Subject: Delivery robot for shops and malls

Hello,

We deliver orders for shops and restaurants in shopping centres and the streets around them. The last few hundred metres cost our merchants staff time. Please design a small wheeled delivery robot. It drives itself along pavements and mall floors with an order in a locked cargo box, and a powered lid opens when the customer unlocks it by app. We expect to need 60 a year. It should be a middle-priced machine.

It must carry 20 kg and at least 25 litres, with the loading edge no higher than 650 mm. With the lid shut it may be 850 mm long, 600 mm wide and 900 mm high. It has to turn round in a 3 m aisle. We'd like it to weigh 45 kg empty, so that two people can lift it into a van.

Loaded, it drives at 1.5 m/s, climbs 10 degree ramps, and crosses dropped kerbs with a 10 mm lip. It must hold on such a ramp with the power off. When someone hits the stop button on level ground, it must stand within 0.6 m. It works in rain, among people and children, so it must see them and any drop ahead. The closing lid may not press on a hand with more than 150 N. Somebody will also try to lift the robot by its locked lid.

A charge should last 6 hours. Our docks serve 36 V batteries and touch the robot's tail with two sprung contacts, 90 mm apart and 208 mm above the floor. Shop staff must be able to change the battery without tools. If the robot dies in the street, they must be able to push it away and get the goods out.

Kind regards,
Operations, delivery services

The designer's answer:

**What the street asks**

I expect 54 kg empty, so I size for 74 kg loaded, or 181 N a wheel on average.
- Ramp: 74 × 9.81 × sin 10° = 126 N, about 138 N with rolling drag. That is 3.5 N·m at each of four 200 mm wheels.
- 10 mm lip: the wheel's load acts √(100² − 90²) = 43.6 mm behind the edge, so a wheel needs 7.9 N·m to climb it.

**1. Cargo above the wheels**

A tub 398 × 460 mm set between the axles needs 398 + 2 × 200 + 4 × 15 = 858 mm of length, which is over the limit. Between left and right wheels it needs 460 + 2 × (54 + 30) = 628 mm of width, also over. A shorter, deeper tub would fit, but only in the battery's place. So the tub stands on an upper deck over the running gear, and the computer bay lies ahead of it. The seal at its side and rear edges is 577 mm up.

The battery hangs in a well between the axles, its middle 142.5 mm above the floor. Under the tub it would lift the loading edge by 70 mm, to the limit, and raise 6 kg of ballast.

**2. Four driven wheels, the front pair steered**

- Two driven wheels and two 125 mm casters: at the lip the casters need 2 × 181 × 33.9/52.5 = 234 N. On wet paving two driven tyres grip with about 2 × 181 × 0.4 = 145 N, so the robot stalls.
- Four fixed wheels that skid round: with a wheelbase of 480 mm and a track of 380 mm, a tyre's grip resists turning at 240 mm and drives it at only 190 mm. So 78 % of the grip must go into driving, which takes 0.78 × 181 × 0.8 × 0.1 = 11 N·m a wheel. That is over the 7 N·m rating of a hub motor at every turn on the spot, and it wears the tyres.
- Steered front wheels scrub little. At 33° inside and 25° outside, the rear axle's middle runs on a 0.9 m radius.

Direct-drive hub motors give 7 N·m rated and 18 peak, and leave the space inboard to the suspension. Solid tyres can't puncture.

The fixed axle is steel C45, 16 mm with two flats and a 9 mm bore for the cable. The tub's middle lies 99 mm behind the robot's, so a rear wheel carries about 200 N. That load at 41 mm and a 160 N side force at 100 mm give 24 N·m. Over a section modulus of about 350 mm³ that is 69 MPa.

**3. Keeping four wheels on uneven paving**

Four rigid wheels would rock on three. A double wishbone at each corner moves 14.6 mm up and 15.1 mm down. The 35 N/mm damper stands halfway along the arm, so the wheel feels 35/4 = 8.8 N/mm, and 20 kg in the tub sinks the robot 7.9 mm at the rear axle and 3.3 mm at the front.

The springs' free length is chosen for the dock. With 10 kg aboard, and less what wheel and carrier weigh, a rear spring bears about 2 × (165 − 46) = 238 N and a front one 2 × (149 − 50) = 198 N. Springs 65 mm long, fitted at 58, give 245 N. So the rear axle rides 0.4 mm high and the front one 2.7 mm, which leaves the contacts, 106 mm behind the rear axle, within 0.1 mm of their height. At 66 mm they would stand 2 mm high. In the last millimetre of a wheel's droop its spring is slack.

Each axle block carries the inboard pivots of both its sides, reamed in line. The base deck has large windows for the dampers, so a 12 mm keel joins the blocks. At peak torque an axle pushes with 360 N at the floor, 201 mm below the keel's middle: 72 N·m, or about 22 MPa of plain bending across the keel's windows.

**4. Steering that survives a knock**

One servo turns a crank, and two tie rods pull the steering arms. The tyre's middle lies 63 mm outside the kingpin, so one wheel at the lip asks 181 × 0.48 × 0.063 = 5.5 N·m. The servo gives 12 rated and 24 peak. Its clutch slips at 30 N·m, and lugs stop the crank at 30°, 2° beyond its working range.

**5. A lid that opens itself and spares fingers**

Curved arms carry the lid from a hinge hidden under the roof. The worm motor gives 7 N·m upward against an estimated 2.9 N·m of lid weight. One 10 mm square shaft drives both arms. The motor's clutch slips at 10 N·m, so the shaft sees at most 10,000/(0.208 × 10³) = 48 MPa in torsion.

Downward the motor is held to 1 N·m. At the nearest edge, 40 mm from the hinge, that makes (2.9 + 1)/0.04 = 98 N. A safety edge there cuts the closing drive. A bought pull-down lock, rated to hold 1000 N, draws the lid onto its foam seal.

**6. Bodywork for 60 a year**

Injection tools for shells 714 mm long would never pay back. Hand-laid glass fibre takes hours of hand work on every piece. Thermoformed ASA needs one simple tool a shape and comes out coloured. It asks for draft and no undercuts, so the recessed flank panels are separate, and the skirts that turn under the chassis are printed.

**7. Seeing, stopping and power**

- A 3D lidar stands on a short turret, its crown at 778 mm. A second lidar looks out through the slot between chassis and cargo body. Cameras, sonars and four cliff sensors watch close in.
- The inner rear wheel cuts corners, where the cliff sensors at nose and tail don't look. So one lies under each side of the battery well, 155 mm ahead of where the rear tyre stands. In turns tighter than 2.3 m, where that tyre leaves the front one's track, the controller holds 0.7 m/s: a wet stop then takes 0.7²/(2 × 290/74) = 0.06 m, and a delay of 0.1 s another 0.07 m.
- The stop button cuts drive torque and lets a 9 N·m brake fall in at every wheel. Rear brakes alone would spare the steering a kick, but in the wet their tyres hold at most 0.4 × 399 = 160 N, less as weight shifts forward. The stop would take over 1.5²/(2 × 160/74) = 0.52 m, which leaves the brakes 0.05 s at best to fall in.
- Lid and lock run only while the brakes are on and draw nothing. All together would ask 5.3 A of the 5 A converter.
- A small reserve battery frees the brakes for pushing. A pull knob behind the locked right door frees the lid.
- The battery holds 36 V, 35 Ah. With 28 Ah the robot would run only 0.9 × 1008/167 = 5.4 h.
- Wheel cables run through the hollow axles and plug into sealed sockets in the wheel houses; the front ones rise close to the kingpins. One trunk passes the upper deck.

**Making**

- Laser-cut aluminium plate: decks, keel, damper towers, upper links. Laser-cut and bent sheet: battery well, masts, brackets.
- Milled 6061: axle blocks, lower arms, uprights, rear carriers, knuckles. Pivot seats are reamed in line.
- Turned: rims and hub covers in aluminium; axles, kingpins and steering shaft in steel.
- Laser-cut steel: steering arms and crank.
- Thermoformed: ASA shells, doors, roof and lid; ABS tub and lid frame.
- Sintered PA12: skirts, wheel houses, turret hood, lamp housings, lid rails.
- Bought: motors, brakes, servo, dampers, bearings, tyres, battery, lock, drivers, sensors, computer.

**Assembly and service**

1. Fit towers, axle blocks, servo and keel to the base deck, then arms, dampers and steering linkage.
2. Add wheel houses, posts, electrics and battery well.
3. Lower the chassis shell over the deck and bolt on the bench-built wheels.
4. Fit upper deck, cargo shell, lock, computer, masts, tub and lid frame.
5. Put the lid on upright, push the hinge shaft through, then fit roof and turret.
6. Slide in the battery and hook on the doors.

For a battery change, a key frees the side door and the battery slides out by its handle. The computer is harder to reach: turret and roof must come off.

**Check against the brief**

- Size, lid shut: met. 756 mm long over the stop button, 507 wide over the side cameras, 778 high. The open lid reaches about 1.1 m.
- Mass 45 kg: missed, at an estimated 54 kg. Four hub motors and a wishbone at every corner are the price of the lip and the ramp. The front brakes and the larger battery take 2 kg of it. Question to the buyer: may it drive into the van on a ramp instead?
- 20 kg: to be tested. 25 litres: met, about 29 below the tub's rim.
- Loading edge: met, 577 mm at the seal and 583 mm at the lock's open claw.
- 3 m aisle: met. The front corner sweeps 1.28 m, so a turn takes 2.55 m.
- 1.5 m/s: met. It needs 143 rpm, and the motors reach 250.
- 10° ramp: met, 3.5 N·m against 7. Holding: 360 N of brake against 126 N, and at a wet grip of 0.4 the four tyres hold about 0.4 × 726 × cos 10° = 286 N.
- 10 mm lip: met, 8.7 N·m at a loaded rear wheel against 18 peak.
- Stop in 0.6 m: to be tested. At a wet grip of 0.4 the four tyres hold 0.4 × 726 = 290 N, and 1.5²/(2 × 290/74) is about 0.3 m. That leaves 0.2 s for the brakes to fall in. Down a 10° ramp it takes over 0.5 m, so the controller slows the robot there. The front brakes put up to 90 × 0.063 = 5.7 N·m on the steering where the grip is uneven. A stop also cuts the servo's power, so that kick is to be tested.
- Lid force: to be tested. It comes to 98 N at the front edge on the estimated lid weight, but the lock's pull at the rear edge is unproven. The controller starts the lock only once the lid's rear edge rests on its foam, which leaves no room for a finger. Whether it can tell this from a lid lying on a child's finger must be tried.
- Lifting by the lid: to be tested. The lock's 1000 N exceeds the robot's 726 N, but the bonded striker beam and the upper deck are unproven.
- 6 hours: to be tested. 0.9 × 1260 Wh over an estimated 167 W gives 6.8 h.
- Dock contacts: to be tested. They are 90 mm apart and 208 mm up at the nominal ride height, but 20 kg in the tub lowers the tail by 9 mm, and they are only 14 mm high. The springs are chosen for 208 mm with 10 kg aboard, on estimated loads, so the contacts shift 4.5 mm either way, within their 7.
- Battery change and emergency opening: met, with the door's key. Once the claw is free, the lid lifts against its motor's clutch: 10 + 2.9 N·m over 0.49 m is under 30 N at the rear edge.
- Pushing a dead robot: missed. The brakes come free, all four for 24 V × 0.4 Ah/32 W = 0.3 h, but the unpowered servo still holds the front wheels through its 50:1 gearbox. Staff need a clutch there, to turn the wheels by hand; its place and its release have to be worked out, and the model doesn't have it.
- Rain, and seeing people and drops: to be tested. In the tightest turn the view of a side cliff sensor ends 9 mm short of the rear tyre's middle, and the front tyres splash it.
- Driving itself, and unlocking by app: not shown. Computer, sensors and mobile router are aboard, but the software has yet to be written and tried.
- 60 a year: met, with no costly moulds. Price: not costed. Whether it is middle-priced must be worked out from suppliers' quotes before release.

**Next**

1. Work out the steering clutch; no release before.
2. Ask about the ramp.

design.py (build123d, millimetres) builds the pieces and their assembly, and ends with product, the parts list, where each made piece names the folder of its shop programs. Its other words: bodies: what moves as one, the first standing still; joins: how the copies of a body hold; joints: a tree, each at 0 in the pose drawn; stops: copies that meet at the end of a range; loops: pins that close a linkage; rolls: how it runs on the floor; springs: their two ends; cables: drawn only; order: each copy with the way it comes from, and how far; show: about six seconds of the product at work; along: threaded on before the wire is fixed; bends: pressed aside as the other moves; carries: the load of its use; yearly: how many are made in a year; spec: the ratings, loads, sizes and flows of such a product; drives: what moves each axis; tools: tool points with their payload. Part 1 of 5:

FILE: design.py
"""Four-wheeled delivery robot: hub wheels on double wishbones, linked front steering and a powered cargo lid.

The robot faces -x; the origin lies on the floor, midway between the wheels.
"""
import functools
import math

from build123d import *


# ---- Wheels; z runs outward from the tyre's middle
WHEELBASE, TRACK, TYRE_D, TYRE_W, TYRE_BORE, TREAD_COUNT = 480, 380, 200, 54, 127, 60
AXLE_X, AXLE_Z = WHEELBASE / 2, TYRE_D / 2
RIM_D, RIM_BORE, RIM_HALF, RIM_THREAD, SPIGOT_Z = 130, 112, 24, 9, 22
COVER_D, COVER_FACE, COVER_RING_R, DOME_R, DOME_Z, CAP_R, CAP_Z = 135, 29, 56.5, 40, 37, 24, 43
COVER_SCREW_R, COVER_SCREWS, COVER_PHASES = 61, 6, (-13, -2, -24, 0)
POCKET_R0, POCKET_R1, POCKET_Z, DEEP_POCKET = 23, 52, 28, (31, 41, 34)  # lightening inside the covers
HUB_BEARING, HUB_BEARING_Z, JOURNAL_PLAY, END_FLOAT = (17, 35, 10), 23, 0.01, 0.2  # 6003 on g6 journals; the outer one floats
RIB_BORE, RIB_W, ROTOR_HALF = 108, 3, 15  # the magnet ring stops on a rib in the rim
SEAL, SEAL_Z, SEAL_BOSS_Z = (22, 30, 5), 33.5, 39
STATOR_D, STATOR_BORE, STACK, STATOR_SLOTS, MAGNETS, STATOR_Z = 101, 20, 28, 27, 30, -13
KEY_W, KEY_L, KEY_Z, KEY_DEPTH = 6, 25, 2, 3.5  # DIN 6885
AXLE_D, AXLE_FLATS, AXLE_END, AXLE_BORE, LEAD_Z, MOUNT_Z = 16, 13, -78, 9, -18, -41
WHEEL_CABLE, LEAD_HOLE, DROP_OUT, BRAKE_LEAD = 7.5, 8, 8, (-19, -2)
BRAKE_L, BRAKE_GAP, SHIM_D, SHIM_T = 17, 0.3, 30, 0.5  # every wheel has a brake
CLIP_T, CLIP_GROOVE, CLIP_SLOT = 1.2, 19, 1.3  # DIN 471 for a 20 mm shaft

# ---- Suspension; y and z as on the right-hand side
INNER_Y, OUTER_Y, OUTER_Z, ARM_L, ARM_RISE, LINK_PITCH, ARM_SWING = 36.5, 94, 168, 58, 7.6, 36, 15
INNER_Z, ARM_TILT = OUTER_Z - ARM_RISE, math.degrees(math.asin(ARM_RISE / ARM_L))
PIN_D, PIN_L, BUSH_D, LINK_T, EYE_R, LINK_R = 8, 90, 10, 10, 10, 8
ARM_W = PIN_L - 0.2
BLOCK_W = ARM_W - 2 * (LINK_T + 1.1)
BELLY_Z, BELLY_HALF, BELLY_END, BRIDGE_HALF, EYE_SLOT, EYE_FLOOR, ARM_THREAD = -17, 8, 18, 12, 12.4, -9.5, 19
BLOCK_HALF, BLOCK_Z0, BLOCK_BORE, BLOCK_THROAT, BLOCK_SCREWS, BLOCK_THREAD = 46.5, 150, 38, 17, (26, 36), 14
BLOCK_DOWEL, BLOCK_DOWEL_Y, BLOCK_HOLLOW = (6, 12), 36, (18, 34, 60)
DAMPER_L, DAMPER_PIN_L, SPRING_D, SPRING_WIRE, SPRING_COILS, SPRING_Z0, SPRING_Z1, BUFFER = 100, 25, 26, 4, 7, 22, 80, (15, 19)
DAMPER_Y, DAMPER_Z = (INNER_Y + OUTER_Y) / 2, (INNER_Z + OUTER_Z) / 2
TOWER_T, TOWER_ARCH, TOWER_HALF, TOWER_SCREW, TOWER_THREAD = 15, 16, 32, 24, 15
MOUNT_Y, MOUNT_T, KNUCKLE_HALF, KNUCKLE_Y0, KNUCKLE_Z0, KNUCKLE_Z1 = TRACK / 2 + MOUNT_Z, 12, 22, 107, 142, 154
UPRIGHT_Z0, UPRIGHT_Z1 = OUTER_Z - EYE_R, OUTER_Z + LINK_PITCH + EYE_R

# ---- Steering
KINGPIN_Y, KINGPIN_BOSS_R, KINGPIN_BEARING, KINGPIN_FLANGE, KINGPIN_STUB, KINGPIN_THREAD = 127, 19, (12, 28, 8), 1.5, 14, 12
LEVER_L, LEVER_T, LEVER_SCREWS, OUTER_BALL_Y, INNER_BALL_Y, CRANK_Z = 95, 6, (14, 115), 106, 13, 133
CRANK_FLANK, STEER_STOP, LUG_X, LUG_Y = ((-15, 15), (LEVER_L - 35, 12)), 30, 18, 42  # the controller turns back 2 deg short of the stops
BALL_D, BALL_HOLE, BALL_RISE, SOCKET_L, SOCKET_THREAD, TIE_L = 13, 8.1, 13, 30, 14, 56  # DIN 71802, M8
STEER_BEARING, STEER_BEARING_Z, SQUARE, SERVO_FACE_Z, SERVO_TOP, SERVO_SCREW_R = (15, 32, 9), 154, 11, 219, 293, 12.5
STEER_PLAY, STEER_FLOAT, STEER_RELIEF = 0.03, 1, 26  # the servo alone locates the shaft, which slides in its bearing
SQUARE_PLAY, CRANK_THREAD, SERVO_PILOT, FLANGE_DOWEL, LEVER_DOWEL, LEVER_DOWELS = 0.04, 16.5, (10, 3), (4, 10), (5, 12), (15, 129)

# ---- Frame
DECK_Z0, DECK_T, DECK_FRONT, DECK_REAR, DECK_HALF, DECK_WAIST = 223, 4, -318, 338, 235, (192, 220)
DECK_Z1 = DECK_Z0 + DECK_T
TOWER_PIN = DAMPER_Z + DAMPER_L - DECK_Z1
KEEL_T, KEEL_X, KEEL_Z, KEEL_LEG, KEEL_BOLTS, KEEL_BOLT_THREAD = 12, AXLE_X - BLOCK_W / 2, 180, 31, (157, 171), 10.5
KEEL_SCREWS, KEEL_THREAD, KEEL_WINDOW, KEEL_WINDOWS = (60, 178, 194), 14, 21, {0: 96, 83: 26, 139: 50}
HOUSE_HALF, HOUSE_Y0, HOUSE_Y1, HOUSE_T, HOUSE_TOP = 58, BLOCK_HALF + 2, MOUNT_Y + 2, 1.5, 284
HOUSE_SCREWS, SOCKET_X, SOCKET_SEAT = ((-46, 40), (46, 40), (0, 159)), 42, 3
UPPER_Z0, POST_D, POST_X, POST_Y, POST_THREAD = 376, 16, 160, 130, 19
UPPER_WINDOWS, UPPER_WINDOW_Y = {104: 84, 224: 96}, (8, 112)
SHEET_T = 3  # every bend has an inside radius of one thickness
WELL_T, WELL_X, WELL_Y, WELL_Z, WELL_FLANGE, WELL_SCREWS = 2, 105, 205, 103, 24, (119, (-180, -95, 95, 180))
BATTERY, BATTERY_LEAD, LEAD_D, HANDLE = (200, 300, 70), (82, -188), 25, (92, 34, 9)
RUNNER_W, RUNNER_T, RUNNER_X, PAD, PAD_GAP, PAD_X, PAD_Z = 15, 2.5, 80, (16, 20, 3), 2, 57, 145
MAST_X0, MAST_X1, MAST_TOP_X1, MAST_TOP_Y, MAST_Y, MAST_FOOT, MAST_SCREWS = -270, -118, -170, 30, 99, 122, ((-255, -195, -130), 113)
BRACE_T, BRACE_X, BRACE_FLANGE, BRACE_Z0, BRACE_Z1, BRACE_SCREW_X, BRACE_BAR = 1.5, -182, 20, 480, 620, -169, 25
STUD_XS, STUD_Y, STUD_L, STUD_HOLE = (205, 270), 227, 14, 8.5  # the holes leave the formed shell over 1 mm each way

# ---- Plan of both bodies; formed walls have 1 deg of draft
HALF_L, HALF_W, CORNER_R, DRAFT, SEAM, CREASE_R, GLUE = 357, 252, 60, 1, 1.4, 5, 0.1
LEAN = math.tan(math.radians(DRAFT))

# ---- Chassis shell
HOOD_T, HOOD_Z0, HOOD_CREASE, HOOD_Z1, HOOD_BEVEL = 2.9, 236, 333, 348, 22
NECK_L, NECK_W, NECK_R, NECK_Z, NECK_RIM = 570, 310, 25, 375.5, 12
HUMP_X0, HUMP_X1, HUMP_Y1, HUMP_Z = 178, 151, 241, 360
SILL_Z, SILL_BEVEL, SILL_T, SILL_LIP = 225, 11, 3, 12
SILL_TIP_Z = 158  # the arch ends blunt beside the door
ARCH_X0, ARCH_X1, ARCH_X2, ARCH_Z1, ARCH_Z2, ARCH_Y, ARCH_BLEND, DOOR_FOOT_Y = 184, 121, 113, 120, 88, 226, 4, 238
CHEEK_Y0, CHEEK_Y1, CHEEK_Z0, CHEEK_Z1, CHEEK_T, CHEEK_EDGE = 192, 242, 113, 215, 2, 6
DOOR_T, DOOR_Y, DOOR_X, DOOR_TAB_X, DOOR_STEP_X, DOOR_SHOULDER, DOOR_TOP, DOOR_STEP_Z = 3.3, 251.5, 162, 92, 139, 328, 353.5, 216
DOOR_MAGNET, DOOR_SEAL, SEAL_GAP, LEDGE_T = (151, 227), (276, 10, 6), 4, 2
DOOR_LOCK_Y, DOOR_LOCK_SCREW, DOOR_LOCK_FLANGE, BARREL, BOLT_D, BOLT_STROKE, LIP = 194, 16, (44, 20, 5), (19, 21), 10, 10, (20, 20, 14)
HOOK_X, HOOK, HOOK_Y, HOOK_REACH, DOOR_TILT = 125, (30, 24, 4), 245.5, 5, 14
SONAR_Y, SONAR_Z, REAR_CLIFF_X, CLIFF_SLOT = 110, 285, 335, (100, 6, 2)
SIDE_CLIFF, SIDE_LEAD = (85, 148), (140, 110)  # under the battery well, ahead of the rear tyres
CHIN_Y0, CHIN_Y1, CHIN_Z, CHIN_LEAN, CHIN_BACK, CHIN_WINDOW = 158, 94, 196, 8, 322, (158, 12, 225)
CHIN_CREASE, CHIN_FRONT_YS, CHIN_SWEEP, CHIN_BLEND = 211, (136, 85), 22, 5
DOCK_X0, DOCK_X1, DOCK_Y, DOCK_Z, DOCK_SCREW, CONTACT, CONTACT_Y, DOCK_LEAD_D = 304, 346, 150, 193, (322, 135), (60, 14, 2), 45, 14
DOCK_T, DOCK_LIP, DOCK_FALL, CLIFF_PAD, DRAIN_D, DRAIN_XS, DRAIN_YS = 2.5, 12, 3, 2, 5, (311, 337), (70, 141)
SCANNER_X, SCANNER_D, SCANNER_Z, SCANNER_SCREW, SCANNER_FOOT = -286, 60, 300, 22, (-296, 9)

# ---- Cargo shell
CARGO_T, CARGO_Z0, CARGO_CREASE, CARGO_Z1, CARGO_BEVEL, CARGO_RIM = 3, UPPER_Z0 + DECK_T, 423, 560, 28, 55
BULGE_X0, BULGE_X1, BULGE_Y = 148, 183, 239
RECESS, RECESS_SLOPE, RECESS_DEPTH, RECESS_T = (308, 90, 16), 12, 3, 2
FACE, FACE_Z, FACE_T, LAMP_WINDOW = (372, 132, 16), 491, 2, (48, 116, 12)
HEADLAMP_Y, HEADLAMP, LENS_T, LAMP_DEPTH = 146, (104, 36), 3, 14
CAMERA_D, SIDE_CAMERA_X, REAR_CAMERA_Y, PANEL_HOLE = 34, -252, -60, 22.3
MARKER, MARKER_OUT, MARKER_NECK = (68, 22), 8, 12
BUTTON_YS, VENT_Z, VENT_D, VENT_PITCH, VENTS = (-110, 110, 60), 442, 6, 12, 15  # stop, power and brake release
CARGO_SCREWS = [*[(x, y) for x in (-230, 0, 230) for y in (-209, 209)], *[(x, y) for x in (-314, 314) for y in (-60, 60)]]
TUB_T, TUB_X0, TUB_X1, TUB_Y, TUB_Z0, TUB_Z1, TUB_R, TUB_DRAFT, TUB_FRONT = 3, -100, 298, 230, 385, 556, 40, 2, -112
TUB_SCREWS, TUB_GAP, MAT_T = ((-45, 243), 170), 2.2, 5

# ---- Roof and lid
ROOF_T, ROOF_Z, ROOF_L, ROOF_W, ROOF_R = 2.5, 645, 556, 320, 45
LID_X, TONGUE_X, TONGUE_Y, LID_STEP_X, LID_STEP_Y, LID_GAP, GLOW_X, GLOW_T, GLOW_W = -62, -100, 138, 44, 239, 2.5, 228, 6, 5
PANEL_T, PANEL_W, PANEL_END = 2, 268, 236
EDGE_W, EDGE_T, EDGE_LEAD = 14, 3, (-115.5, -30)  # safety edge
RAIL_Y, RAIL_X0, RAIL_X1, RAIL_W, RAIL_H, RAIL_RAMP, RAIL_SCREWS = 107, -88, 202, 22, 8, 30, (-48, 40, 155)
HINGE_X, HINGE_Z, LID_OPEN, NECK_RADII, GOOSE_T, GOOSE_H, GOOSE_END, GOOSE_LEG, GOOSE_HUB = -140, 616, 85, (54, 64), 8, 12, 52, -80, 12
MOTOR_SHAFT, MOTOR_SQUARE, MOTOR_BOSS, MOTOR_HOLES, MOTOR_THREAD, MOTOR_H = 17, 10.05, 20, ((-35, 13), 15), 6, 33
HINGE_SQUARE, HINGE_PLAY, HINGE_BUSH = 10, 0.15, 16  # the goosenecks slide on, and their set screws take up the play
STRIP_T, STRIP_X0, STRIP_X1, STRIP_LIP, STRIP_LEG = 1, -128, 41, 7, 8
GASKET_T, GASKET_GAP, ROOF_LAP, LID_LAP, OPENING_Z, BULKHEAD_T, GOOSE_SLOT = 6, 4, 10, 5.5, 578, 3, (12, 630)
CLAW_X, CLAW_T, CLAW_Z, CLAW_TURN, CLAW_PIVOT = 306, 3, 535, 45, 8
STRIKER_X, STRIKER_Z, STRIKER_D, STRIKER_L, STRIKER_END = 314, 576, 6, 13, 331
STRIKER_PLATE, STRIKER_SCREWS, STRIKER_TRAVEL, STRIKER_HEAD = (48, 22, 2.5), (16, 580), 6, (16, 3)
BEAM_L, BEAM_T, LID_RIB, LID_RIB_FOOT = 300, 1.5, (3, 20), (16, 2)
LOCK_X0, LOCK_X1, LOCK_W, LOCK_Z0, LOCK_Z1, LOCK_SCREWS, LATCH_FOOT = 304, 318, 64, 485, 548, (22, 505), (308, 20)

# ---- Turret
TURRET_X0, TURRET_X1, TURRET_W, TURRET_Z, CAP_T, CAP_EDGE, CAP_SINK, TURRET_T = -352, -220, 139, 690, 8, 5, 9, 3
TURRET_LAMP, TURRET_LAMP_Z, WINDOW, WINDOW_Z, WINDOW_TILT, WINDOW_T = (122, 22), 643, (106, 56), 577, 25, 2
TURRET_SCREWS, TURRET_OPENING, CAP_SCREW_IN, DEPTH_SCREW = ((-258, -234), 46), (58, 110, 8), 8, 44
DEPTH_X, DEPTH_Z, DEPTH_DIP = -321, 609, 15  # it sees the floor from 0.6 m ahead
LIDAR_X, LIDAR_D, LIDAR_H, LIDAR_RING, LIDAR_SCREW = -299, 93, 88, 50, 23
DUCT_X0, DUCT_X1, DUCT_W, DUCT_H, DUCT_SCREW, DUCT_HOLE = -251, -233, 50, 80, 19, 24
GLAND_X, GLAND_D, GLAND_THREAD, LIDAR_CABLE = -243.5, 12, 6, 6  # M12 x 1.5
DUCT_X, CAP_Z0 = (DUCT_X0 + DUCT_X1) / 2, TURRET_Z - CAP_T

# ---- Electrics
BOARD_T, STANDOFF, DRIVE_FUSES = 1.6, 8, ((-27, 28), (27, 28))
POWER_BOARD, POWER_HOLES = (100, 150), [(x, y) for x in (-45, 45) for y in (-70, 12, 70)]
POWER_PLUGS = {"battery": (33, -58), "feed": (16, -58), "return": (28, -30), "contactor": (22, 2), "charge": (-30, -66), "front drive": (-27, 54),
               "rear drive": (27, 54), "steering": (0, 62), "24 V": (-38, -46), "12 V": (-38, -32), "enable": (-42, -16), "pack": (-1, -54.5), "reserve": (-42, 0)}
CONTROL_BOARD, CONTROL_HOLES, CONTROL_Y = (130, 90), [(x, y) for x in (-60, 60) for y in (-40, 40)], -150
CONTROL_PLUGS = {"supply": (-48, 37), "front stop": (-33, 38), "rear stop": (-17, 38), "contactor": (-3, 38), "enable": (13.5, 38), "drive bus": (31.5, 38), "computer": (44, 38),
                 "lid": (-44, -38), "latch": (-25, -38), "lamps": (-9, -38), "fan": (3, -38), "cliff": (22, -38), "rear sensors": (40, -38), "stop": (-58, 8), "release": (-58, 25),
                 "pinch": (12, -38), "battery": (58, -8)}
CONTACTOR_AT, CONTACTOR_EAR, CONTACTOR_TOP, CONTACTOR_POLE = (96, -128), 24, 58, 9
RESERVE, RESERVE_AT, RESERVE_EAR = (32, 110, 24), (-92, -147), 60
LAMP_BOARD, LAMP_SCREW, LAMP_BOSS = (88, 16), 39, 4
DRIVER_X, DRIVER_HOLES, DRIVER_TOP, DRIVER_PLUG = 118, (30, 70), 40, (37, 45)
DRIVER_SOCKETS = {"bus in": -45, "bus out": -15, "stop": 15, "supply": 45}
CONVERTER_X, CONVERTER_Y, CONVERTER_EAR, CONVERTER_TOP, CONVERTER_PLUG = 42, 150, 43, 38, 22
BAY_X, COMPUTER_HOLES, COMPUTER_TOP, PORT_X, PORT_PITCH = -235, (35, 81), 60, 40, 12.5
ROUTER_Y, ROUTER_EAR, SPEAKER_Y, SPEAKER_HOLE = 160, 50, -160, 21
FAN_AT, FAN_HOLE, TRUNK_AT, TRUNK_D, IMU_EAR, PULL_AT, PULL_L = (-142, 55), 25, (-140, -30), 40, 16, (0, 200), 14

ADD, CUT, KEEP = Mode.ADD, Mode.SUBTRACT, Mode.INTERSECT
SIDES = (-1, 1)
X, Y, Z = Vector(1, 0, 0), Vector(0, 1, 0), Vector(0, 0, 1)
CLEAR = {3: 3.4, 4: 4.5, 5: 5.5, 6: 6.6, 8: 9}
PITCH = {3: 0.5, 4: 0.7, 5: 0.8, 6: 1, 8: 1.25, 10: 1.5, 12: 1.5}
LEAD_IN, TIGHT = 0.5, 0.02  # chamfer at the mouth of a seat; interference of a bearing ring
SLOT_PLAY, SLOT_TRAVEL = 0.06, 1  # a dowel's slot is so much wider and longer than the dowel
PILOT = 2.4  # for 2.9 mm thread-forming screws
CLINCH = {4: 5.4}  # hole for a self-clinching nut


# ================================================================ Features that many pieces use
def block(x0, x1, y0, y1, z0, z1, mode=ADD):
    """A box between two values on each axis."""
    with Locations(((x0 + x1) / 2, (y0 + y1) / 2, (z0 + z1) / 2)):
        Box(abs(x1 - x0), abs(y1 - y0), abs(z1 - z0), mode=mode)


def rods(d, starts, way, mode=ADD):
    """A cylinder of diameter d from each start, as long as the vector way."""
    with Locations(*[Plane(start, z_dir=way).location for start in starts]):
        Cylinder(d / 2, Vector(way).length, align=(Align.CENTER, Align.CENTER, Align.MIN), mode=mode)


def holes(d, starts, way):
    rods(d, starts, way, CUT)


def lead_in(d, mouths, way):
    """Chamfers the mouth of a bore that runs along way."""
    with Locations(*[Plane(mouth, z_dir=way).location for mouth in mouths]):
        Cone(d / 2 + LEAD_IN, d / 2, LEAD_IN, align=(Align.CENTER, Align.CENTER, Align.MIN), mode=CUT)


def bores(d, starts, way):
    """Through bores with a lead-in at each end."""
    holes(d, starts, way)
    lead_in(d, starts, way)
    lead_in(d, [Vector(start) + way for start in starts], -way)


def outline(points, plane=Plane.XY):
    """A sketch through points; a third number rounds that corner."""
    with BuildSketch() as sketch:
        corners = [p[:2] for p in points]
        turn = sum(a[0] * b[1] - b[0] * a[1] for a, b in zip(corners, corners[1:] + corners[:1]))
        Polygon(*(corners if turn > 0 else corners[::-1]), align=None)
        for x, y, r in (p for p in points if len(p) > 2):
            fillet(sketch.vertices().sort_by_distance((x, y, 0))[0], r)
    return plane * sketch.sketch


def mirrored(half):
    """The points of a half outline, and their mirror image in the first coordinate."""
    return [*half, *[(-p[0], *p[1:]) for p in half[::-1] if p[0]]]


def lengthwise(half):
    """The points of a half outline, and their mirror image in the second coordinate."""
    return [*half, *[(p[0], -p[1], *p[2:]) for p in half[::-1] if p[1]]]


def rounded(length, width, r, plane=Plane.XY):
    with BuildSketch() as sketch:
        RectangleRounded(length, width, r)
    return plane * sketch.sketch


def slot(length, width, plane=Plane.XY):
    with BuildSketch() as sketch:
        SlotOverall(length, width)
    return plane * sketch.sketch


def dowel_slot(d, spot, way):
    """Clocks a piece that a dowel or spigot centres; it points along way, toward that centre."""
    return slot(d + SLOT_TRAVEL, d + SLOT_PLAY, Plane(spot, way, Z))


def hexagon(flats, plane=Plane.XY):
    with BuildSketch() as sketch:
        RegularPolygon(flats / 2, 6, major_radius=False)
    return plane * sketch.sketch


def bent(line, plane, thick=SHEET_T):
    """The section of a sheet that is bent along this centre line."""
    points, left, right = [Vector(p) for p in line], [], []
    ways = [(b - a).normalized() for a, b in zip(points, points[1:])]
    for k, point in enumerate(points):
        near = ways[max(k - 1, 0):k + 1]
        shift = Z.cross(near[0] + near[-1]) * (thick / 2 / (1 + near[0].dot(near[-1])))
        for edge, side in ((left, 1), (right, -1)):
            radius = [thick + thick * (near[0].cross(near[1]).Z * side < 0)] if len(near) == 2 else []
            edge.append((point.X + side * shift.X, point.Y + side * shift.Y, *radius))
    return outline(left + right[::-1], plane)


def level(z, x=0, y=0):
    return Plane((x, y, z), X, Z)


def across(x, y=0, z=0):
    """A plane for sketches in y and z; it extrudes toward +x."""
    return Plane((x, y, z), Y, X)


def along(y, x=0, z=0):
    """A plane for sketches in x and z; it extrudes toward -y."""
    return Plane((x, y, z), X, -Y)


def turned(profile, mode=ADD):
    """Revolves points (radius, z) about z."""
    revolve(outline(profile, Plane.XZ), Axis.Z, mode=mode)


def ring(bore, outside, z0, z1, mode=ADD):
    turned([(bore / 2, z0), (outside / 2, z0), (outside / 2, z1), (bore / 2, z1)], mode)


def faceted(centre, facets, wall=0):
    """The body round centre that flat facets bound, each given by two points and a direction in it, less a wall."""
    with BuildPart() as body:
        Box(1600, 1600, 1600)
        for a, b, way in facets:
            normal = (Vector(b) - Vector(a)).cross(Vector(way)).normalized()
            normal *= math.copysign(1, normal.dot(Vector(a) - Vector(centre)))
            split(bisect_by=Plane(Vector(a) - normal * wall, z_dir=normal), keep=Keep.BOTTOM)
    return body.part


def edges_at(body, z):
    """The level edges at one height."""
    return [e for e in body.edges() if e.bounding_box().size.Z < 0.01 and abs(e.center().Z - z) < 0.01]


def grid(xs, ys, *z):
    return [(x, y, *z) for x in xs for y in ys]


def at(points, z):
    return [(*p, z) for p in points]


def both(value):
    return -value, value


def corners(half_sizes, *z, x=0, y=0):
    """The four corners of a rectangle about x, y."""
    return [(x + u, y + v, *z) for u, v in grid(both(half_sizes[0]), both(half_sizes[1]))]


def polar(r, angle):
    return r * math.cos(math.radians(angle)), r * math.sin(math.radians(angle))


def circle(r, count, *z, start=0):
    return [(*polar(r, start + 360 * k / count), *z) for k in range(count)]


# ================================================================ Hub wheels
# Turned pieces are given by their outside and their bore, both as (radius, z) with z rising.
SEAT_R, SEAT_END = (HUB_BEARING[1] - TIGHT) / 2, HUB_BEARING_Z + HUB_BEARING[2]
RIM_OUTSIDE = [(RIM_D / 2 - 0.5, -RIM_HALF), (RIM_D / 2, 1 - RIM_HALF), (RIM_D / 2, RIM_HALF - 1), (RIM_D / 2 - 0.5, RIM_HALF)]
RIM_INSIDE = [(RIM_BORE / 2 + 0.5, -RIM_HALF), (RIM_BORE / 2, 0.5 - RIM_HALF), (RIM_BORE / 2, -ROTOR_HALF - RIB_W), (RIB_BORE / 2, -ROTOR_HALF - RIB_W),
              (RIB_BORE / 2, -ROTOR_HALF), (RIM_BORE / 2, -ROTOR_HALF), (RIM_BORE / 2, RIM_HALF - 0.5), (RIM_BORE / 2 + 0.5, RIM_HALF)]
SPIGOT_R = RIM_BORE / 2 - 0.06
COVER_OUTSIDE = [(SPIGOT_R - 0.4, SPIGOT_Z), (SPIGOT_R, SPIGOT_Z + 0.4), (SPIGOT_R, RIM_HALF), (COVER_D / 2, RIM_HALF), (COVER_D / 2, COVER_FACE - 0.8),
                 (COVER_D / 2 - 0.8, COVER_FACE), (COVER_RING_R, COVER_FACE), (DOME_R, DOME_Z)]
COVER_INSIDE = [(SEAT_R + 0.6, SPIGOT_Z), (SEAT_R, SPIGOT_Z + 0.6), (SEAT_R, SEAT_END), (SEAL[1] / 2, SEAT_END)]
OUTER_COVER_OUTSIDE = [*COVER_OUTSIDE, (CAP_R, DOME_Z), (CAP_R - 4, CAP_Z)]
OUTER_COVER_INSIDE = [*COVER_INSIDE, (SEAL[1] / 2, SEAT_END + 3)]
INNER_COVER_OUTSIDE = [*COVER_OUTSIDE, (CAP_R, DOME_Z), (CAP_R - 2, SEAL_BOSS_Z)]
INNER_COVER_INSIDE = [*COVER_INSIDE, (SEAL[1] / 2, SEAL_BOSS_Z)]
JOURNAL_R, COLLAR_R, STATOR_R, SHOULDER_Z = (HUB_BEARING[0] - JOURNAL_PLAY) / 2, SEAL[0] / 2, (STATOR_BORE + TIGHT) / 2, HUB_BEARING_Z - END_FLOAT
AXLE_OUTSIDE = [(AXLE_D / 2 - 1, AXLE_END), (AXLE_D / 2, AXLE_END + 1), (AXLE_D / 2, MOUNT_Z + 1), (JOURNAL_R, MOUNT_Z + 2), (JOURNAL_R, -HUB_BEARING_Z),
                (COLLAR_R, -HUB_BEARING_Z), (COLLAR_R, STATOR_Z), (STATOR_R, STATOR_Z), (STATOR_R, SHOULDER_Z - 0.5),
                (STATOR_R - 0.5, SHOULDER_Z), (JOURNAL_R, SHOULDER_Z), (JOURNAL_R, SEAT_END - 0.5), (JOURNAL_R - 0.5, SEAT_END)]
SLEEVE_OUTSIDE = [(COLLAR_R - 0.3, MOUNT_Z), (COLLAR_R, MOUNT_Z + 1), (COLLAR_R, -SEAT_END - 1), (COLLAR_R - 0.3, -SEAT_END)]
SLEEVE_BORE, CLIP_Z = HUB_BEARING[0] + 0.1, BRAKE_L + SHIM_T


def solid_of(outside, inside=None):
    """The closed profile of a turned piece; a bore that ends early is blind."""
    if not inside:
        return [(0, outside[0][1]), *outside, (0, outside[-1][1])]
    blind = [(0, outside[-1][1]), (0, inside[-1][1])] if inside[-1][1] < outside[-1][1] else []
    return [*outside, *blind, *inside[::-1]]


def make_tyre():
    """With its free bore, which the rim stretches; it is pushed off when the outer cover is away."""
    half, crown, seat = TYRE_W / 2, TYRE_D / 2, TYRE_BORE / 2
    with BuildPart() as tyre:
        with BuildSketch(Plane.XZ):
            with BuildLine():
                Polyline((COVER_D / 2 + 0.5, -RIM_HALF), (seat, -RIM_HALF), (seat, RIM_HALF), (COVER_D / 2 + 0.5, RIM_HALF))
                for s in SIDES:
                    ThreePointArc((COVER_D / 2 + 0.5, s * RIM_HALF), (crown - 21, s * half), (crown - 10, s * RIM_HALF))
                    ThreePointArc((crown - 10, s * RIM_HALF), (crown - 4.6, s * 18.5), (crown - 1.5, s * 11))
                ThreePointArc((crown - 1.5, -11), (crown, 0), (crown - 1.5, 11))
            make_face()
        revolve(axis=Axis.Z)
        for z, depth in ((-13, 4), (-4, 2.2), (4, 2.2), (13, 4)):
            ring(TYRE_D - 2 * depth, TYRE_D + 4, z - 0.9, z + 0.9, CUT)
        sipes = [Pos(crown - 3.8, 0, s * 20.5) * Rot(0, -s * 42, 0) for s in SIDES] + [Rot(0, 0, 3) * Pos(crown, 0, s * 8.5) * Rot(s * 25, 0, 0) for s in SIDES]
        with Locations(*[Rot(0, 0, 360 * k / TREAD_COUNT) * sipe for k in range(TREAD_COUNT) for sipe in sipes[:2]]):
            Box(6, 3, 17, mode=CUT)
        with Locations(*[Rot(0, 0, 360 * k / TREAD_COUNT) * sipe for k in range(TREAD_COUNT) for sipe in sipes[2:]]):
            Box(4, 2, 9.5, mode=CUT)
    return tyre.part


def make_rim():
    with BuildPart() as rim:
        turned(solid_of(RIM_OUTSIDE, RIM_INSIDE))
        for s in SIDES:
            holes(4, circle(COVER_SCREW_R, COVER_SCREWS, s * RIM_HALF), -s * RIM_THREAD * Z)
    return rim.part


def hub_cover(outside, inside):
    with BuildPart() as cover:
        turned(solid_of(outside, inside))
        for r0, r1, z in ((POCKET_R0, POCKET_R1, POCKET_Z), DEEP_POCKET):
            ring(2 * r0, 2 * r1, SPIGOT_Z, z, CUT)
        holes(CLEAR[4], circle(COVER_SCREW_R, COVER_SCREWS, RIM_HALF), 10 * Z)
    return cover.part


def make_outer_cover():
    return hub_cover(OUTER_COVER_OUTSIDE, OUTER_COVER_INSIDE)


def make_inner_cover():
    return hub_cover(INNER_COVER_OUTSIDE, INNER_COVER_INSIDE)


def make_axle():
    with BuildPart() as axle:
        turned(solid_of(AXLE_OUTSIDE))
        ring(CLIP_GROOVE, 2 * COLLAR_R, CLIP_Z + CLIP_T - CLIP_SLOT, CLIP_Z + CLIP_T, CUT)  # for the brake's circlip
        holes(AXLE_BORE, [(0, 0, AXLE_END)], (LEAD_Z + 3 - AXLE_END) * Z)
        bores(LEAD_HOLE, [(-COLLAR_R, 0, LEAD_Z)], 2 * COLLAR_R * X)  # phases come out on one side, sensor and brake leads on the other
        for s in SIDES:
            block(s * AXLE_FLATS / 2, s * 12, -12, 12, AXLE_END, MOUNT_Z + 1, CUT)
        extrude(slot(KEY_L, KEY_W, Plane((STATOR_BORE / 2 - KEY_DEPTH, 0, KEY_Z), Z, X)), 6, mode=CUT)
    return axle.part


def make_seal_sleeve():
    with BuildPart() as sleeve:
        turned(solid_of(SLEEVE_OUTSIDE))
        holes(SLEEVE_BORE, [(0, 0, MOUNT_Z)], 10 * Z)
    return sleeve.part


def make_key():
    with BuildPart() as key:
        extrude(slot(KEY_L, KEY_W, Plane((STATOR_BORE / 2 - KEY_DEPTH, 0, KEY_Z), Z, X)), KEY_W)
    return key.part


def keyed_bore(d, z0, z1):
    bores(d, [(0, 0, z0)], (z1 - z0) * Z)
    block(0, STATOR_BORE / 2 + 2.8, *both(KEY_W / 2), z0, z1, CUT)


def make_stator():
    with BuildPart() as stator:
        with BuildSketch(level(-STACK / 2)):
            Circle(STATOR_D / 2)
            Circle(STATOR_D / 2 - 2, mode=CUT)
            with PolarLocations(STATOR_D / 2, STATOR_SLOTS, start_angle=180 / STATOR_SLOTS):
                Rectangle(6, 2, mode=CUT)
            with PolarLocations(43.5, STATOR_SLOTS):
                Rectangle(11, 4.6)
            Circle(39)
            Circle(36, mode=CUT)
        extrude(amount=STACK)
        turned([(8, STATOR_Z), (36.5, STATOR_Z), (36.5, STATOR_Z + 4), (16, STATOR_Z + 4), (16, -SHIM_T), (8, -SHIM_T)])
        keyed_bore(STATOR_BORE, STATOR_Z, -SHIM_T)
        bores(5, [(*BRAKE_LEAD, STATOR_Z)], 4 * Z)
    return stator.part


def make_winding():
    with BuildPart() as winding:
        for s in SIDES:
            turned([(39.5, s * STACK / 2), (48, s * STACK / 2), (48, s * (STACK / 2 + 5), 2), (39.5, s * (STACK / 2 + 5), 2)])
        with PolarLocations(43.8, STATOR_SLOTS, start_angle=180 / STATOR_SLOTS):
            Box(8, 4.4, STACK)
    return winding.part


def make_magnet_ring():
    with BuildPart() as rotor:
        ring(STATOR_D + 1, RIM_BORE - 0.1, *both(ROTOR_HALF))
        chamfer(rotor.edges().filter_by(GeomType.CIRCLE).group_by(SortBy.RADIUS)[-1], LEAD_IN)
        with PolarLocations(STATOR_D / 2, MAGNETS):
            Box(6, 1.5, 2 * ROTOR_HALF, mode=CUT)
    return rotor.part


def make_encoder_ring():
    with BuildPart() as wheel:
        ring(2 * POCKET_R0 + 0.1, 60, -POCKET_Z, -20)
    return wheel.part


def make_encoder_reader():
    with BuildPart() as reader:
        block(-33, -POCKET_R0, -12, 12, STATOR_Z - 2, STATOR_Z)
        block(-31, -POCKET_R0, -6, 6, -19.3, STATOR_Z - 2)
    return reader.part


def make_brake_magnet():
    with BuildPart() as magnet:
        turned([(8, 0), (35, 0), (35, BRAKE_L), (31, BRAKE_L), (31, BRAKE_L - 1), (22, BRAKE_L - 1), (22, BRAKE_L), (8, BRAKE_L)])
        keyed_bore(STATOR_BORE + 0.06, 0, BRAKE_L)
    return magnet.part


def make_brake_armature():
    face = BRAKE_L + BRAKE_GAP
    with BuildPart() as armature:
        turned([(18, face), (35, face), (35, 21), (27, 21), (27, POCKET_Z), (POCKET_R0 + 0.05, POCKET_Z), (POCKET_R0 + 0.05, 21), (18, 21)])
    return armature.part


def make_brake_shim():
    """A pack of five leaves on each side of the brake's magnet; moving one leaf across changes the air gap by 0.1.

    The gap is the depth from the rim's face to the magnet, less the armature's height over the flange of the outer cover: a depth gauge reads both.
    """
    with BuildPart() as shim:
        ring(STATOR_BORE + 0.3, SHIM_D, 0, SHIM_T)
        block(0, STATOR_BORE / 2 + 2.8, *both(KEY_W / 2 + 0.2), 0, SHIM_T, CUT)
    return shim.part


def make_circlip():
    seat, lug = CLIP_GROOVE / 2, CLIP_GROOVE / 2 + 4
    with BuildPart() as clip:
        rods(2 * seat + 4.2, [(0, 0.5, 0)], CLIP_T * Z)
        block(-5.8, 5.8, -lug, 0, 0, CLIP_T)
        ring(2 * seat, 2 * lug, 0, CLIP_T, KEEP)
        block(-1.8, 1.8, -lug, 0, 0, CLIP_T, CUT)
        holes(2, grid(both(3.8), [2.6 - lug], 0), CLIP_T * Z)
    return clip.part


def make_shaft_seal():
    bore, outside, width = SEAL
    with BuildPart() as seal:
        turned([(outside / 2, 0), (outside / 2, width), (bore / 2 + 0.6, width), (bore / 2, 1.5), (bore / 2 + 1, 1), (bore / 2 + 1.8, width - 1), (outside / 2 - 1.2, width - 1), (outside / 2 - 1.2, 0)])
    return seal.part


# ================================================================ Suspension
def pivot_bores(ys, z):
    """Bush seats for a lower arm and the upper links above it."""
    bores(BUSH_D, [(-BLOCK_W / 2, y, z + rise) for y in ys for rise in (0, LINK_PITCH)], BLOCK_W * X)


def axle_hole(plane):
    """The motor axle's section with its two flats."""
    with BuildSketch() as hole:
        Circle(AXLE_D / 2 + 0.15)
        Rectangle(AXLE_FLATS + 0.1, 2 * AXLE_D, mode=KEEP)
        fillet(hole.vertices(), 2.2)
    return plane * hole.sketch


def axle_seat():
    """The axle's hole; the cable slips out through a slot below it, and keeps its plug, nut and washer."""
    extrude(axle_hole(along(MOUNT_Y, 0, AXLE_Z)), MOUNT_T, mode=CUT)
    block(*both(DROP_OUT / 2), MOUNT_Y - MOUNT_T, MOUNT_Y, 0, AXLE_Z, CUT)


def crank_flank(x):
    """Where the crank's side crosses this x when it lies on its stop."""
    (x0, y0), (x1, y1) = [tuple(Vector(p).rotate(Axis.Z, STEER_STOP))[:2] for p in CRANK_FLANK]
    return x, y0 + (y1 - y0) * (x - x0) / (x1 - x0)


def make_axle_block():
    """Its +x face bears on the keel; two lugs under it stop the steering crank."""
    hollow, hollow_y, hollow_depth = BLOCK_HOLLOW
    seat = STEER_BEARING_Z + STEER_BEARING[2]
    with BuildPart() as body:
        extrude(outline(mirrored([(LUG_Y, CRANK_Z, 2), (BLOCK_HALF, BLOCK_Z0 + 6, 8), (BLOCK_HALF, DECK_Z0, 2)]), across(-BLOCK_W / 2)), BLOCK_W)
        block(-BLOCK_W / 2, LUG_X, *both(BLOCK_HALF), CRANK_Z, BLOCK_Z0, CUT)
        extrude(outline(lengthwise([crank_flank(0), crank_flank(BLOCK_W)]), level(CRANK_Z)), BLOCK_Z0 - CRANK_Z, mode=CUT)
        pivot_bores(both(INNER_Y), INNER_Z)
        holes(BLOCK_BORE, [(0, 0, DECK_Z0)], (seat - DECK_Z0) * Z)  # for the steering shaft
        lead_in(BLOCK_BORE, [(0, 0, DECK_Z0)], -Z)
        holes(STEER_BEARING[1] - TIGHT, [(0, 0, seat)], -STEER_BEARING[2] * Z)
        lead_in(STEER_BEARING[1], [(0, 0, seat)], -Z)
        holes(STEER_RELIEF, [(0, 0, STEER_BEARING_Z)], -STEER_FLOAT * Z)
        holes(BLOCK_THROAT, [(0, 0, BLOCK_Z0)], 10 * Z)
        holes(6, corners(BLOCK_SCREWS, DECK_Z0), -BLOCK_THREAD * Z)
        holes(BLOCK_DOWEL[0], grid([0], both(BLOCK_DOWEL_Y), DECK_Z0), (DECK_T - BLOCK_DOWEL[1]) * Z)
        holes(6, [(BLOCK_W / 2, 0, z) for z in KEEL_BOLTS], -KEEL_BOLT_THREAD * X)
        holes(hollow, grid([BLOCK_W / 2], both(hollow_y), INNER_Z + LINK_PITCH / 2), -hollow_depth * X)  # lightening
    return body.part


def make_lower_arm():
    """About the damper's pin; y runs along the arm. The belly ends short of the +x fork, where the steering arm swings under it."""
    half, head = ARM_L / 2, EYE_SLOT / 2 - DAMPER_PIN_L
    with BuildPart() as arm:
        extrude(slot(ARM_L + 2 * EYE_R, 2 * EYE_R, across(-ARM_W / 2)), ARM_W)
        extrude(outline(mirrored([(half, 0), (half, -EYE_R), (BELLY_HALF, BELLY_Z, 8)]), across(-ARM_W / 2)), ARM_W / 2 + BELLY_END)
        for s in SIDES:
            extrude(rounded(ARM_W - 2 * LINK_T, 60, 4.5, level(-30, 0, s * (BRIDGE_HALF + 30))), 60, mode=CUT)
        block(*both(EYE_SLOT / 2), -20, 20, EYE_FLOOR, 20, CUT)
        bores(PIN_D, [(-ARM_W / 2, y, 0) for y in both(half)], ARM_W * X)
        holes(14, [(-head, 0, 0)], 30 * X)  # the damper's pin goes in from behind
        holes(PIN_D, [(0, 0, 0)], 20 * X)
        holes(6, [(0, 0, 0)], -ARM_THREAD * X)
    return arm.part


def make_upper_link():
    with BuildPart() as link:
        extrude(slot(ARM_L + 2 * LINK_R, 2 * LINK_R), LINK_T)
        bores(PIN_D, grid(both(ARM_L / 2), [0], 0), LINK_T * Z)
    return link.part


def make_upright():
    with BuildPart() as upright:
        with BuildSketch(level(UPRIGHT_Z0)):
            add(outline(mirrored([(BLOCK_W / 2, OUTER_Y - EYE_R, 1), (BLOCK_W / 2, OUTER_Y + EYE_R, 1), (KINGPIN_BOSS_R, OUTER_Y + EYE_R, 10.5), (KINGPIN_BOSS_R, KINGPIN_Y)])))
            with Locations((0, KINGPIN_Y)):
                Circle(KINGPIN_BOSS_R)
        extrude(amount=UPRIGHT_Z1 - UPRIGHT_Z0)
        bores(KINGPIN_BEARING[1] - TIGHT, [(0, KINGPIN_Y, UPRIGHT_Z0)], (UPRIGHT_Z1 - UPRIGHT_Z0) * Z)
        pivot_bores([OUTER_Y], OUTER_Z)
    return upright.part


def make_rear_carrier():
    inner, outer, foot = OUTER_Y - EYE_R, MOUNT_Y - MOUNT_T, AXLE_Z - KNUCKLE_HALF
    with BuildPart() as carrier:
        extrude(outline([(inner, UPRIGHT_Z0, 6), (outer, UPRIGHT_Z0, 10.5), (outer, foot, 2), (MOUNT_Y, foot, 2), (MOUNT_Y, UPRIGHT_Z0 + 16, 12),
                         (OUTER_Y + EYE_R, UPRIGHT_Z0 + 16, 10.5), (OUTER_Y + EYE_R, UPRIGHT_Z1, 8), (inner, UPRIGHT_Z1, 8)], across(-BLOCK_W / 2)), BLOCK_W)
        pivot_bores([OUTER_Y], OUTER_Z)
        axle_seat()
    return carrier.part


def make_damper_tower():
    """In the flat: x along the robot, y up from the deck."""
    pin, top = TOWER_PIN, DAMPER_PIN_L - EYE_SLOT / 2
    with BuildPart() as tower:
        extrude(outline(mirrored([(EYE_SLOT / 2, pin + 10, 3), (EYE_SLOT / 2, pin - 14, 1), (TOWER_ARCH, pin - 14, 2), (TOWER_ARCH, 0), (TOWER_HALF, 0),
                                  (TOWER_HALF, pin - 8, 5), (top, pin - 8, 1), (top, pin + 18, 6)])), TOWER_T)
        holes(PIN_D, [(0, pin, TOWER_T / 2)], 20 * X)
        holes(6, [(0, pin, TOWER_T / 2)], -20 * X)
        holes(6, [(x, 0, TOWER_T / 2) for x in both(TOWER_SCREW)], TOWER_THREAD * Y)
    return tower.part


def damper_stroke(swing):
    """How far the damper closes when the arm swings up by this angle."""
    y, z = polar(ARM_L / 2, ARM_TILT + swing)
    return DAMPER_L - math.hypot(INNER_Y + y - DAMPER_Y, DAMPER_Z + DAMPER_L - INNER_Z - z)


PISTON_Z, PISTON_H, BUFFER_Z = 62, 6, SPRING_Z0 + 4


def damper_eye(z):
    rods(16, [(-6, 0, z)], 12 * X)
    holes(PIN_D + 0.05, [(-6, 0, z)], 12 * X)


def make_damper_body():
    low, high = PISTON_Z + damper_stroke(-ARM_SWING), PISTON_Z + PISTON_H + damper_stroke(ARM_SWING)
    with BuildPart() as body:
        turned([(3.05, low - 6), (8.5, low - 6), (8.5, SPRING_Z1), (14, SPRING_Z1), (14, SPRING_Z1 + 3), (5, SPRING_Z1 + 4), (5, DAMPER_L - 6), (0, DAMPER_L - 6),
                (0, high), (6.5, high), (6.5, low), (3.05, low)])
        damper_eye(DAMPER_L)
    return body.part


def make_damper_rod():
    with BuildPart() as rod:
        turned([(0, 6), (5, 6), (5, SPRING_Z0 - 4), (14, SPRING_Z0 - 2), (14, SPRING_Z0), (8.5, SPRING_Z0), (8.5, BUFFER_Z), (3, BUFFER_Z), (3, PISTON_Z),
                (6.45, PISTON_Z), (6.45, PISTON_Z + PISTON_H), (0, PISTON_Z + PISTON_H)])
        damper_eye(0)
    return rod.part


def make_damper_buffer():
    """The damper's body meets it half way through the bump travel."""
    with BuildPart() as buffer:
        ring(6, BUFFER[0], BUFFER_Z, BUFFER_Z + BUFFER[1])
    return buffer.part

def make_damper_spring():
    height = SPRING_Z1 - SPRING_Z0 - SPRING_WIRE
    with BuildPart() as spring:
        with BuildLine():
            coil = Helix(height / SPRING_COILS, height, (SPRING_D - SPRING_WIRE) / 2, center=(0, 0, SPRING_Z0 + SPRING_WIRE / 2))
        with BuildSketch(Plane(coil @ 0, z_dir=coil % 0)):
            Circle(SPRING_WIRE / 2)
        sweep(is_frenet=True)
    return spring.part


# ================================================================ Steering
LOW_BEARING_Z, HIGH_BEARING_Z = UPRIGHT_Z0 - KINGPIN_FLANGE, UPRIGHT_Z1 + KINGPIN_FLANGE
STUB_R, KINGPIN_R, KINGPIN_TOP = KINGPIN_STUB / 2 + 0.02, KINGPIN_BEARING[0] / 2, HIGH_BEARING_Z + 15
KINGPIN_OUTSIDE = [(STUB_R - 0.4, KNUCKLE_Z0 + 0.3), (STUB_R, KNUCKLE_Z0 + 1.3), (STUB_R, KNUCKLE_Z1), (8.5, KNUCKLE_Z1), (8.5, LOW_BEARING_Z), (KINGPIN_R, LOW_BEARING_Z),
                   (KINGPIN_R, HIGH_BEARING_Z - 1), (KINGPIN_R - 0.5, HIGH_BEARING_Z - 0.5), (5, HIGH_BEARING_Z - 0.5), (5, KINGPIN_TOP - 1), (4, KINGPIN_TOP)]
SPACER_L = HIGH_BEARING_Z - LOW_BEARING_Z - 2 * KINGPIN_BEARING[2]
SPACER_OUTSIDE, SPACER_BORE = [(7.7, 0), (8, 0.3), (8, SPACER_L - 0.3), (7.7, SPACER_L)], 12.2
SHAFT_R, SHAFT_SHOULDER_Z, SHAFT_FLANGE_Z = (STEER_BEARING[0] - STEER_PLAY) / 2, STEER_BEARING_Z + STEER_BEARING[2] + STEER_FLOAT, SERVO_FACE_Z - 5
PILOT_R, PILOT_Z = SERVO_PILOT[0] / 2 - 0.01, SERVO_FACE_Z + SERVO_PILOT[1]
SHAFT_OUTSIDE = [(SHAFT_R - 0.5, CRANK_Z + 0.3), (SHAFT_R, CRANK_Z + 0.8), (SHAFT_R, SHAFT_SHOULDER_Z), (8.5, SHAFT_SHOULDER_Z),
                 (8.5, SHAFT_FLANGE_Z), (17, SHAFT_FLANGE_Z), (17, SERVO_FACE_Z - 0.5), (16.5, SERVO_FACE_Z),
                 (PILOT_R, SERVO_FACE_Z), (PILOT_R, PILOT_Z - 0.5), (PILOT_R - 0.5, PILOT_Z)]
FLANGE_DOWELS, KNUCKLE_PINS = circle(SERVO_SCREW_R, 2, start=45), grid(both(LEVER_DOWELS[0]), LEVER_DOWELS[1:])
LEVER_PINS = [(x, y - KINGPIN_Y) for x, y in KNUCKLE_PINS]


def make_knuckle():
    with BuildPart() as knuckle:
        with BuildSketch(along(MOUNT_Y)):
            add(outline(mirrored([(KNUCKLE_HALF, AXLE_Z), (KNUCKLE_HALF, KNUCKLE_Z1, 2)])))
            with Locations((0, AXLE_Z)):
                Circle(KNUCKLE_HALF)
        extrude(amount=MOUNT_Y - KNUCKLE_Y0)
        block(-30, 30, KNUCKLE_Y0, MOUNT_Y - MOUNT_T, 0, KNUCKLE_Z0, CUT)
        axle_seat()
        holes(KINGPIN_STUB, [(0, KINGPIN_Y, KNUCKLE_Z0)], 20 * Z)
        lead_in(KINGPIN_STUB, [(0, KINGPIN_Y, KNUCKLE_Z1)], -Z)
        holes(6, grid(both(LEVER_SCREWS[0]), LEVER_SCREWS[1:], KNUCKLE_Z0), 20 * Z)
        holes(LEVER_DOWEL[0], at(KNUCKLE_PINS, KNUCKLE_Z0), 20 * Z)
    return knuckle.part


def make_kingpin():
    with BuildPart() as kingpin:
        turned(solid_of(KINGPIN_OUTSIDE))
        holes(6, [(0, 0, KNUCKLE_Z0)], KINGPIN_THREAD * Z)
    return kingpin.part


def make_kingpin_spacer():
    with BuildPart() as spacer:
        turned(solid_of(SPACER_OUTSIDE))
        holes(SPACER_BORE, [(0, 0, 0)], SPACER_L * Z)
    return spacer.part


def make_steering_arm():
    """About the kingpin; the ball stands inboard of it, for the Ackermann angle."""
    ball, back = OUTER_BALL_Y - KINGPIN_Y, KNUCKLE_Y0 - KINGPIN_Y
    with BuildPart() as arm:
        extrude(outline([(-KNUCKLE_HALF - 1, back - 1, 5), (KNUCKLE_HALF + 18, back - 1, 30), (LEVER_L + 11, ball - 12, 10), (LEVER_L + 11, ball + 10, 10),
                         (KNUCKLE_HALF, 9.5, 20), (-KNUCKLE_HALF - 1, 9.5, 5)]), LEVER_T)
        holes(CLEAR[6], [(0, 0, 0), *grid(both(LEVER_SCREWS[0]), [LEVER_SCREWS[1] - KINGPIN_Y], 0)], LEVER_T * Z)
        holes(BALL_HOLE, [(LEVER_L, ball, 0)], LEVER_T * Z)
        holes(LEVER_DOWEL[0], at(LEVER_PINS[:1], 0), LEVER_T * Z)
        extrude(dowel_slot(LEVER_DOWEL[0], LEVER_PINS[1], X), LEVER_T, mode=CUT)
    return arm.part


def make_steering_crank():
    with BuildPart() as crank:
        extrude(outline(lengthwise([(*CRANK_FLANK[0], 10), (*CRANK_FLANK[1], 30), (LEVER_L - 8, INNER_BALL_Y + 11, 10), (LEVER_L + 11, INNER_BALL_Y + 11, 9)])), LEVER_T)
        block(*both(SQUARE / 2), *both(SQUARE / 2), 0, LEVER_T, CUT)
        holes(BALL_HOLE, grid([LEVER_L], both(INNER_BALL_Y), 0), LEVER_T * Z)
    return crank.part


def make_steering_shaft():
    with BuildPart() as shaft:
        turned(solid_of(SHAFT_OUTSIDE))
        with BuildSketch(level(CRANK_Z)):
            Circle(2 * SHAFT_R)
            Rectangle(SQUARE - SQUARE_PLAY, SQUARE - SQUARE_PLAY, mode=CUT)
        extrude(amount=LEVER_T, mode=CUT)
        holes(6, [(0, 0, CRANK_Z)], CRANK_THREAD * Z)
        holes(CLEAR[4], circle(SERVO_SCREW_R, 4, SHAFT_FLANGE_Z), 5 * Z)
        for spot in FLANGE_DOWELS:
            extrude(dowel_slot(FLANGE_DOWEL[0], (*spot, SHAFT_FLANGE_Z), spot), SERVO_FACE_Z - SHAFT_FLANGE_Z, mode=CUT)
    return shaft.part


def make_steering_servo():
    with BuildPart() as case:
        extrude(rounded(BLOCK_W, 2 * BLOCK_HALF - 1, 8, level(DECK_Z1)), 6)
        turned([(0, DECK_Z1), (33, DECK_Z1), (33, SERVO_TOP - 28), (32, SERVO_TOP - 27), (33, SERVO_TOP - 26), (33, SERVO_TOP, 3), (0, SERVO_TOP)])
        rods(BLOCK_BORE - 0.06, [(0, 0, DECK_Z1)], -7 * Z)
        holes(34.2, [(0, 0, SERVO_FACE_Z)], 14 * Z)
        holes(CLEAR[6], corners(BLOCK_SCREWS, DECK_Z1), 6 * Z)
        for y in both(12):
            block(12, 24, y - 7, y + 7, SERVO_TOP, SERVO_TOP + 6)
    return case.part


def make_steering_output():
    with BuildPart() as output:
        rods(34, [(0, 0, SERVO_FACE_Z)], 13.9 * Z)
        holes(4, circle(SERVO_SCREW_R, 4, SERVO_FACE_Z), 9 * Z)
        holes(FLANGE_DOWEL[0], at(FLANGE_DOWELS, SERVO_FACE_Z), 6 * Z)
        holes(SERVO_PILOT[0], [(0, 0, SERVO_FACE_Z)], (SERVO_PILOT[1] + 1) * Z)
        lead_in(SERVO_PILOT[0], [(0, 0, SERVO_FACE_Z)], Z)
    return output.part


def make_ball_stud():
    """About the ball's centre; the stud points down."""
    with BuildPart() as stud:
        Sphere(BALL_D / 2)
        rods(7, [(0, 0, 0)], -BALL_RISE * Z)
        extrude(hexagon(11, level(-BALL_RISE)), 3)
        rods(8, [(0, 0, -BALL_RISE)], -16.5 * Z)
    return stud.part


def make_ball_socket():
    """About the ball's centre; the shank points along x."""
    with BuildPart() as socket:
        Sphere(10)
        rods(13, [(0, 0, 0)], SOCKET_L * X)
        turned([(0, -3), (5.6, -3), (11, -11), (0, -11)], CUT)
        Sphere(BALL_D / 2 + 0.04, mode=CUT)
        holes(8, [(SOCKET_L, 0, 0)], -SOCKET_THREAD * X)
    return socket.part


# ================================================================ Frame
POSTS = corners((POST_X, POST_Y))
WELL_HOLES = grid(both(WELL_SCREWS[0]), WELL_SCREWS[1])
STUDS = [(a * x, s * STUD_Y) for a in SIDES for s in SIDES for x in STUD_XS]
BLOCK_HOLES = [p for a in SIDES for p in corners(BLOCK_SCREWS, x=a * AXLE_X)]
BLOCK_DOWELS = grid(both(AXLE_X), both(BLOCK_DOWEL_Y))
KEEL_HOLES = [(a * x, 0) for a in SIDES for x in KEEL_SCREWS]
HOUSE_HOLES = [(a * AXLE_X + x, s * y) for a, s in grid(SIDES, SIDES) for x, y in HOUSE_SCREWS]
TOWER_HOLES = [p for a in SIDES for p in corners((TOWER_SCREW, DAMPER_Y), x=a * AXLE_X)]
DRIVER_SPOTS = [p for a in SIDES for p in corners(DRIVER_HOLES, x=a * DRIVER_X)]
CONVERTER_SPOTS = corners((CONVERTER_X, CONVERTER_EAR), y=CONVERTER_Y)
CONTACTOR_SPOTS = [(CONTACTOR_AT[0], CONTACTOR_AT[1] + y) for y in both(CONTACTOR_EAR)]
RESERVE_SPOTS = [(RESERVE_AT[0], RESERVE_AT[1] + y) for y in both(RESERVE_EAR)]
BOARD_SPOTS = POWER_HOLES + [(x, y + CONTROL_Y) for x, y in CONTROL_HOLES]
SCANNER_FEET = grid(SCANNER_FOOT[:1], both(SCANNER_FOOT[1]))
DOCK_HOLES = [*grid(DOCK_SCREW[:1], both(DOCK_SCREW[1])), (DOCK_X0 + 6, 0)]
DOCK_LEADS = grid(DOCK_SCREW[:1], both(CONTACT_Y)) + grid(SIDE_LEAD[:1], both(SIDE_LEAD[1]))  # and those of the side cliff sensors
BASE_TAPPED = {4: WELL_HOLES + DRIVER_SPOTS + CONVERTER_SPOTS + CONTACTOR_SPOTS + RESERVE_SPOTS + HOUSE_HOLES, 3: BOARD_SPOTS}
MAST_HOLES = grid(MAST_SCREWS[0], both(MAST_SCREWS[1]))
TUB_HOLES = grid(TUB_SCREWS[0], both(TUB_SCREWS[1]))
COMPUTER_SPOTS = corners(COMPUTER_HOLES, x=BAY_X)
ROUTER_SPOTS = [(BAY_X + x, ROUTER_Y) for x in both(ROUTER_EAR)]
SPEAKER_SPOTS = corners((SPEAKER_HOLE, SPEAKER_HOLE), x=BAY_X, y=SPEAKER_Y)
FAN_SPOTS = corners((FAN_HOLE, FAN_HOLE), x=FAN_AT[0], y=FAN_AT[1])
LATCH_FEET = grid(LATCH_FOOT[:1], both(LATCH_FOOT[1]))
UPPER_TAPPED = MAST_HOLES + TUB_HOLES + CARGO_SCREWS + LATCH_FEET + COMPUTER_SPOTS + ROUTER_SPOTS + FAN_SPOTS + SPEAKER_SPOTS
POST_L = UPPER_Z0 - DECK_Z1
POST_OUTSIDE = [(POST_D / 2 - 0.5, 0), (POST_D / 2, 0.5), (POST_D / 2, POST_L - 0.5), (POST_D / 2 - 0.5, POST_L)]

# Centre lines of the bent pieces
MID = SHEET_T / 2
FLOOR_Z, MAST_TOP, LATCH_Z = WELL_Z + WELL_T, ROOF_Z - ROOF_T, CARGO_Z0 + CARGO_T
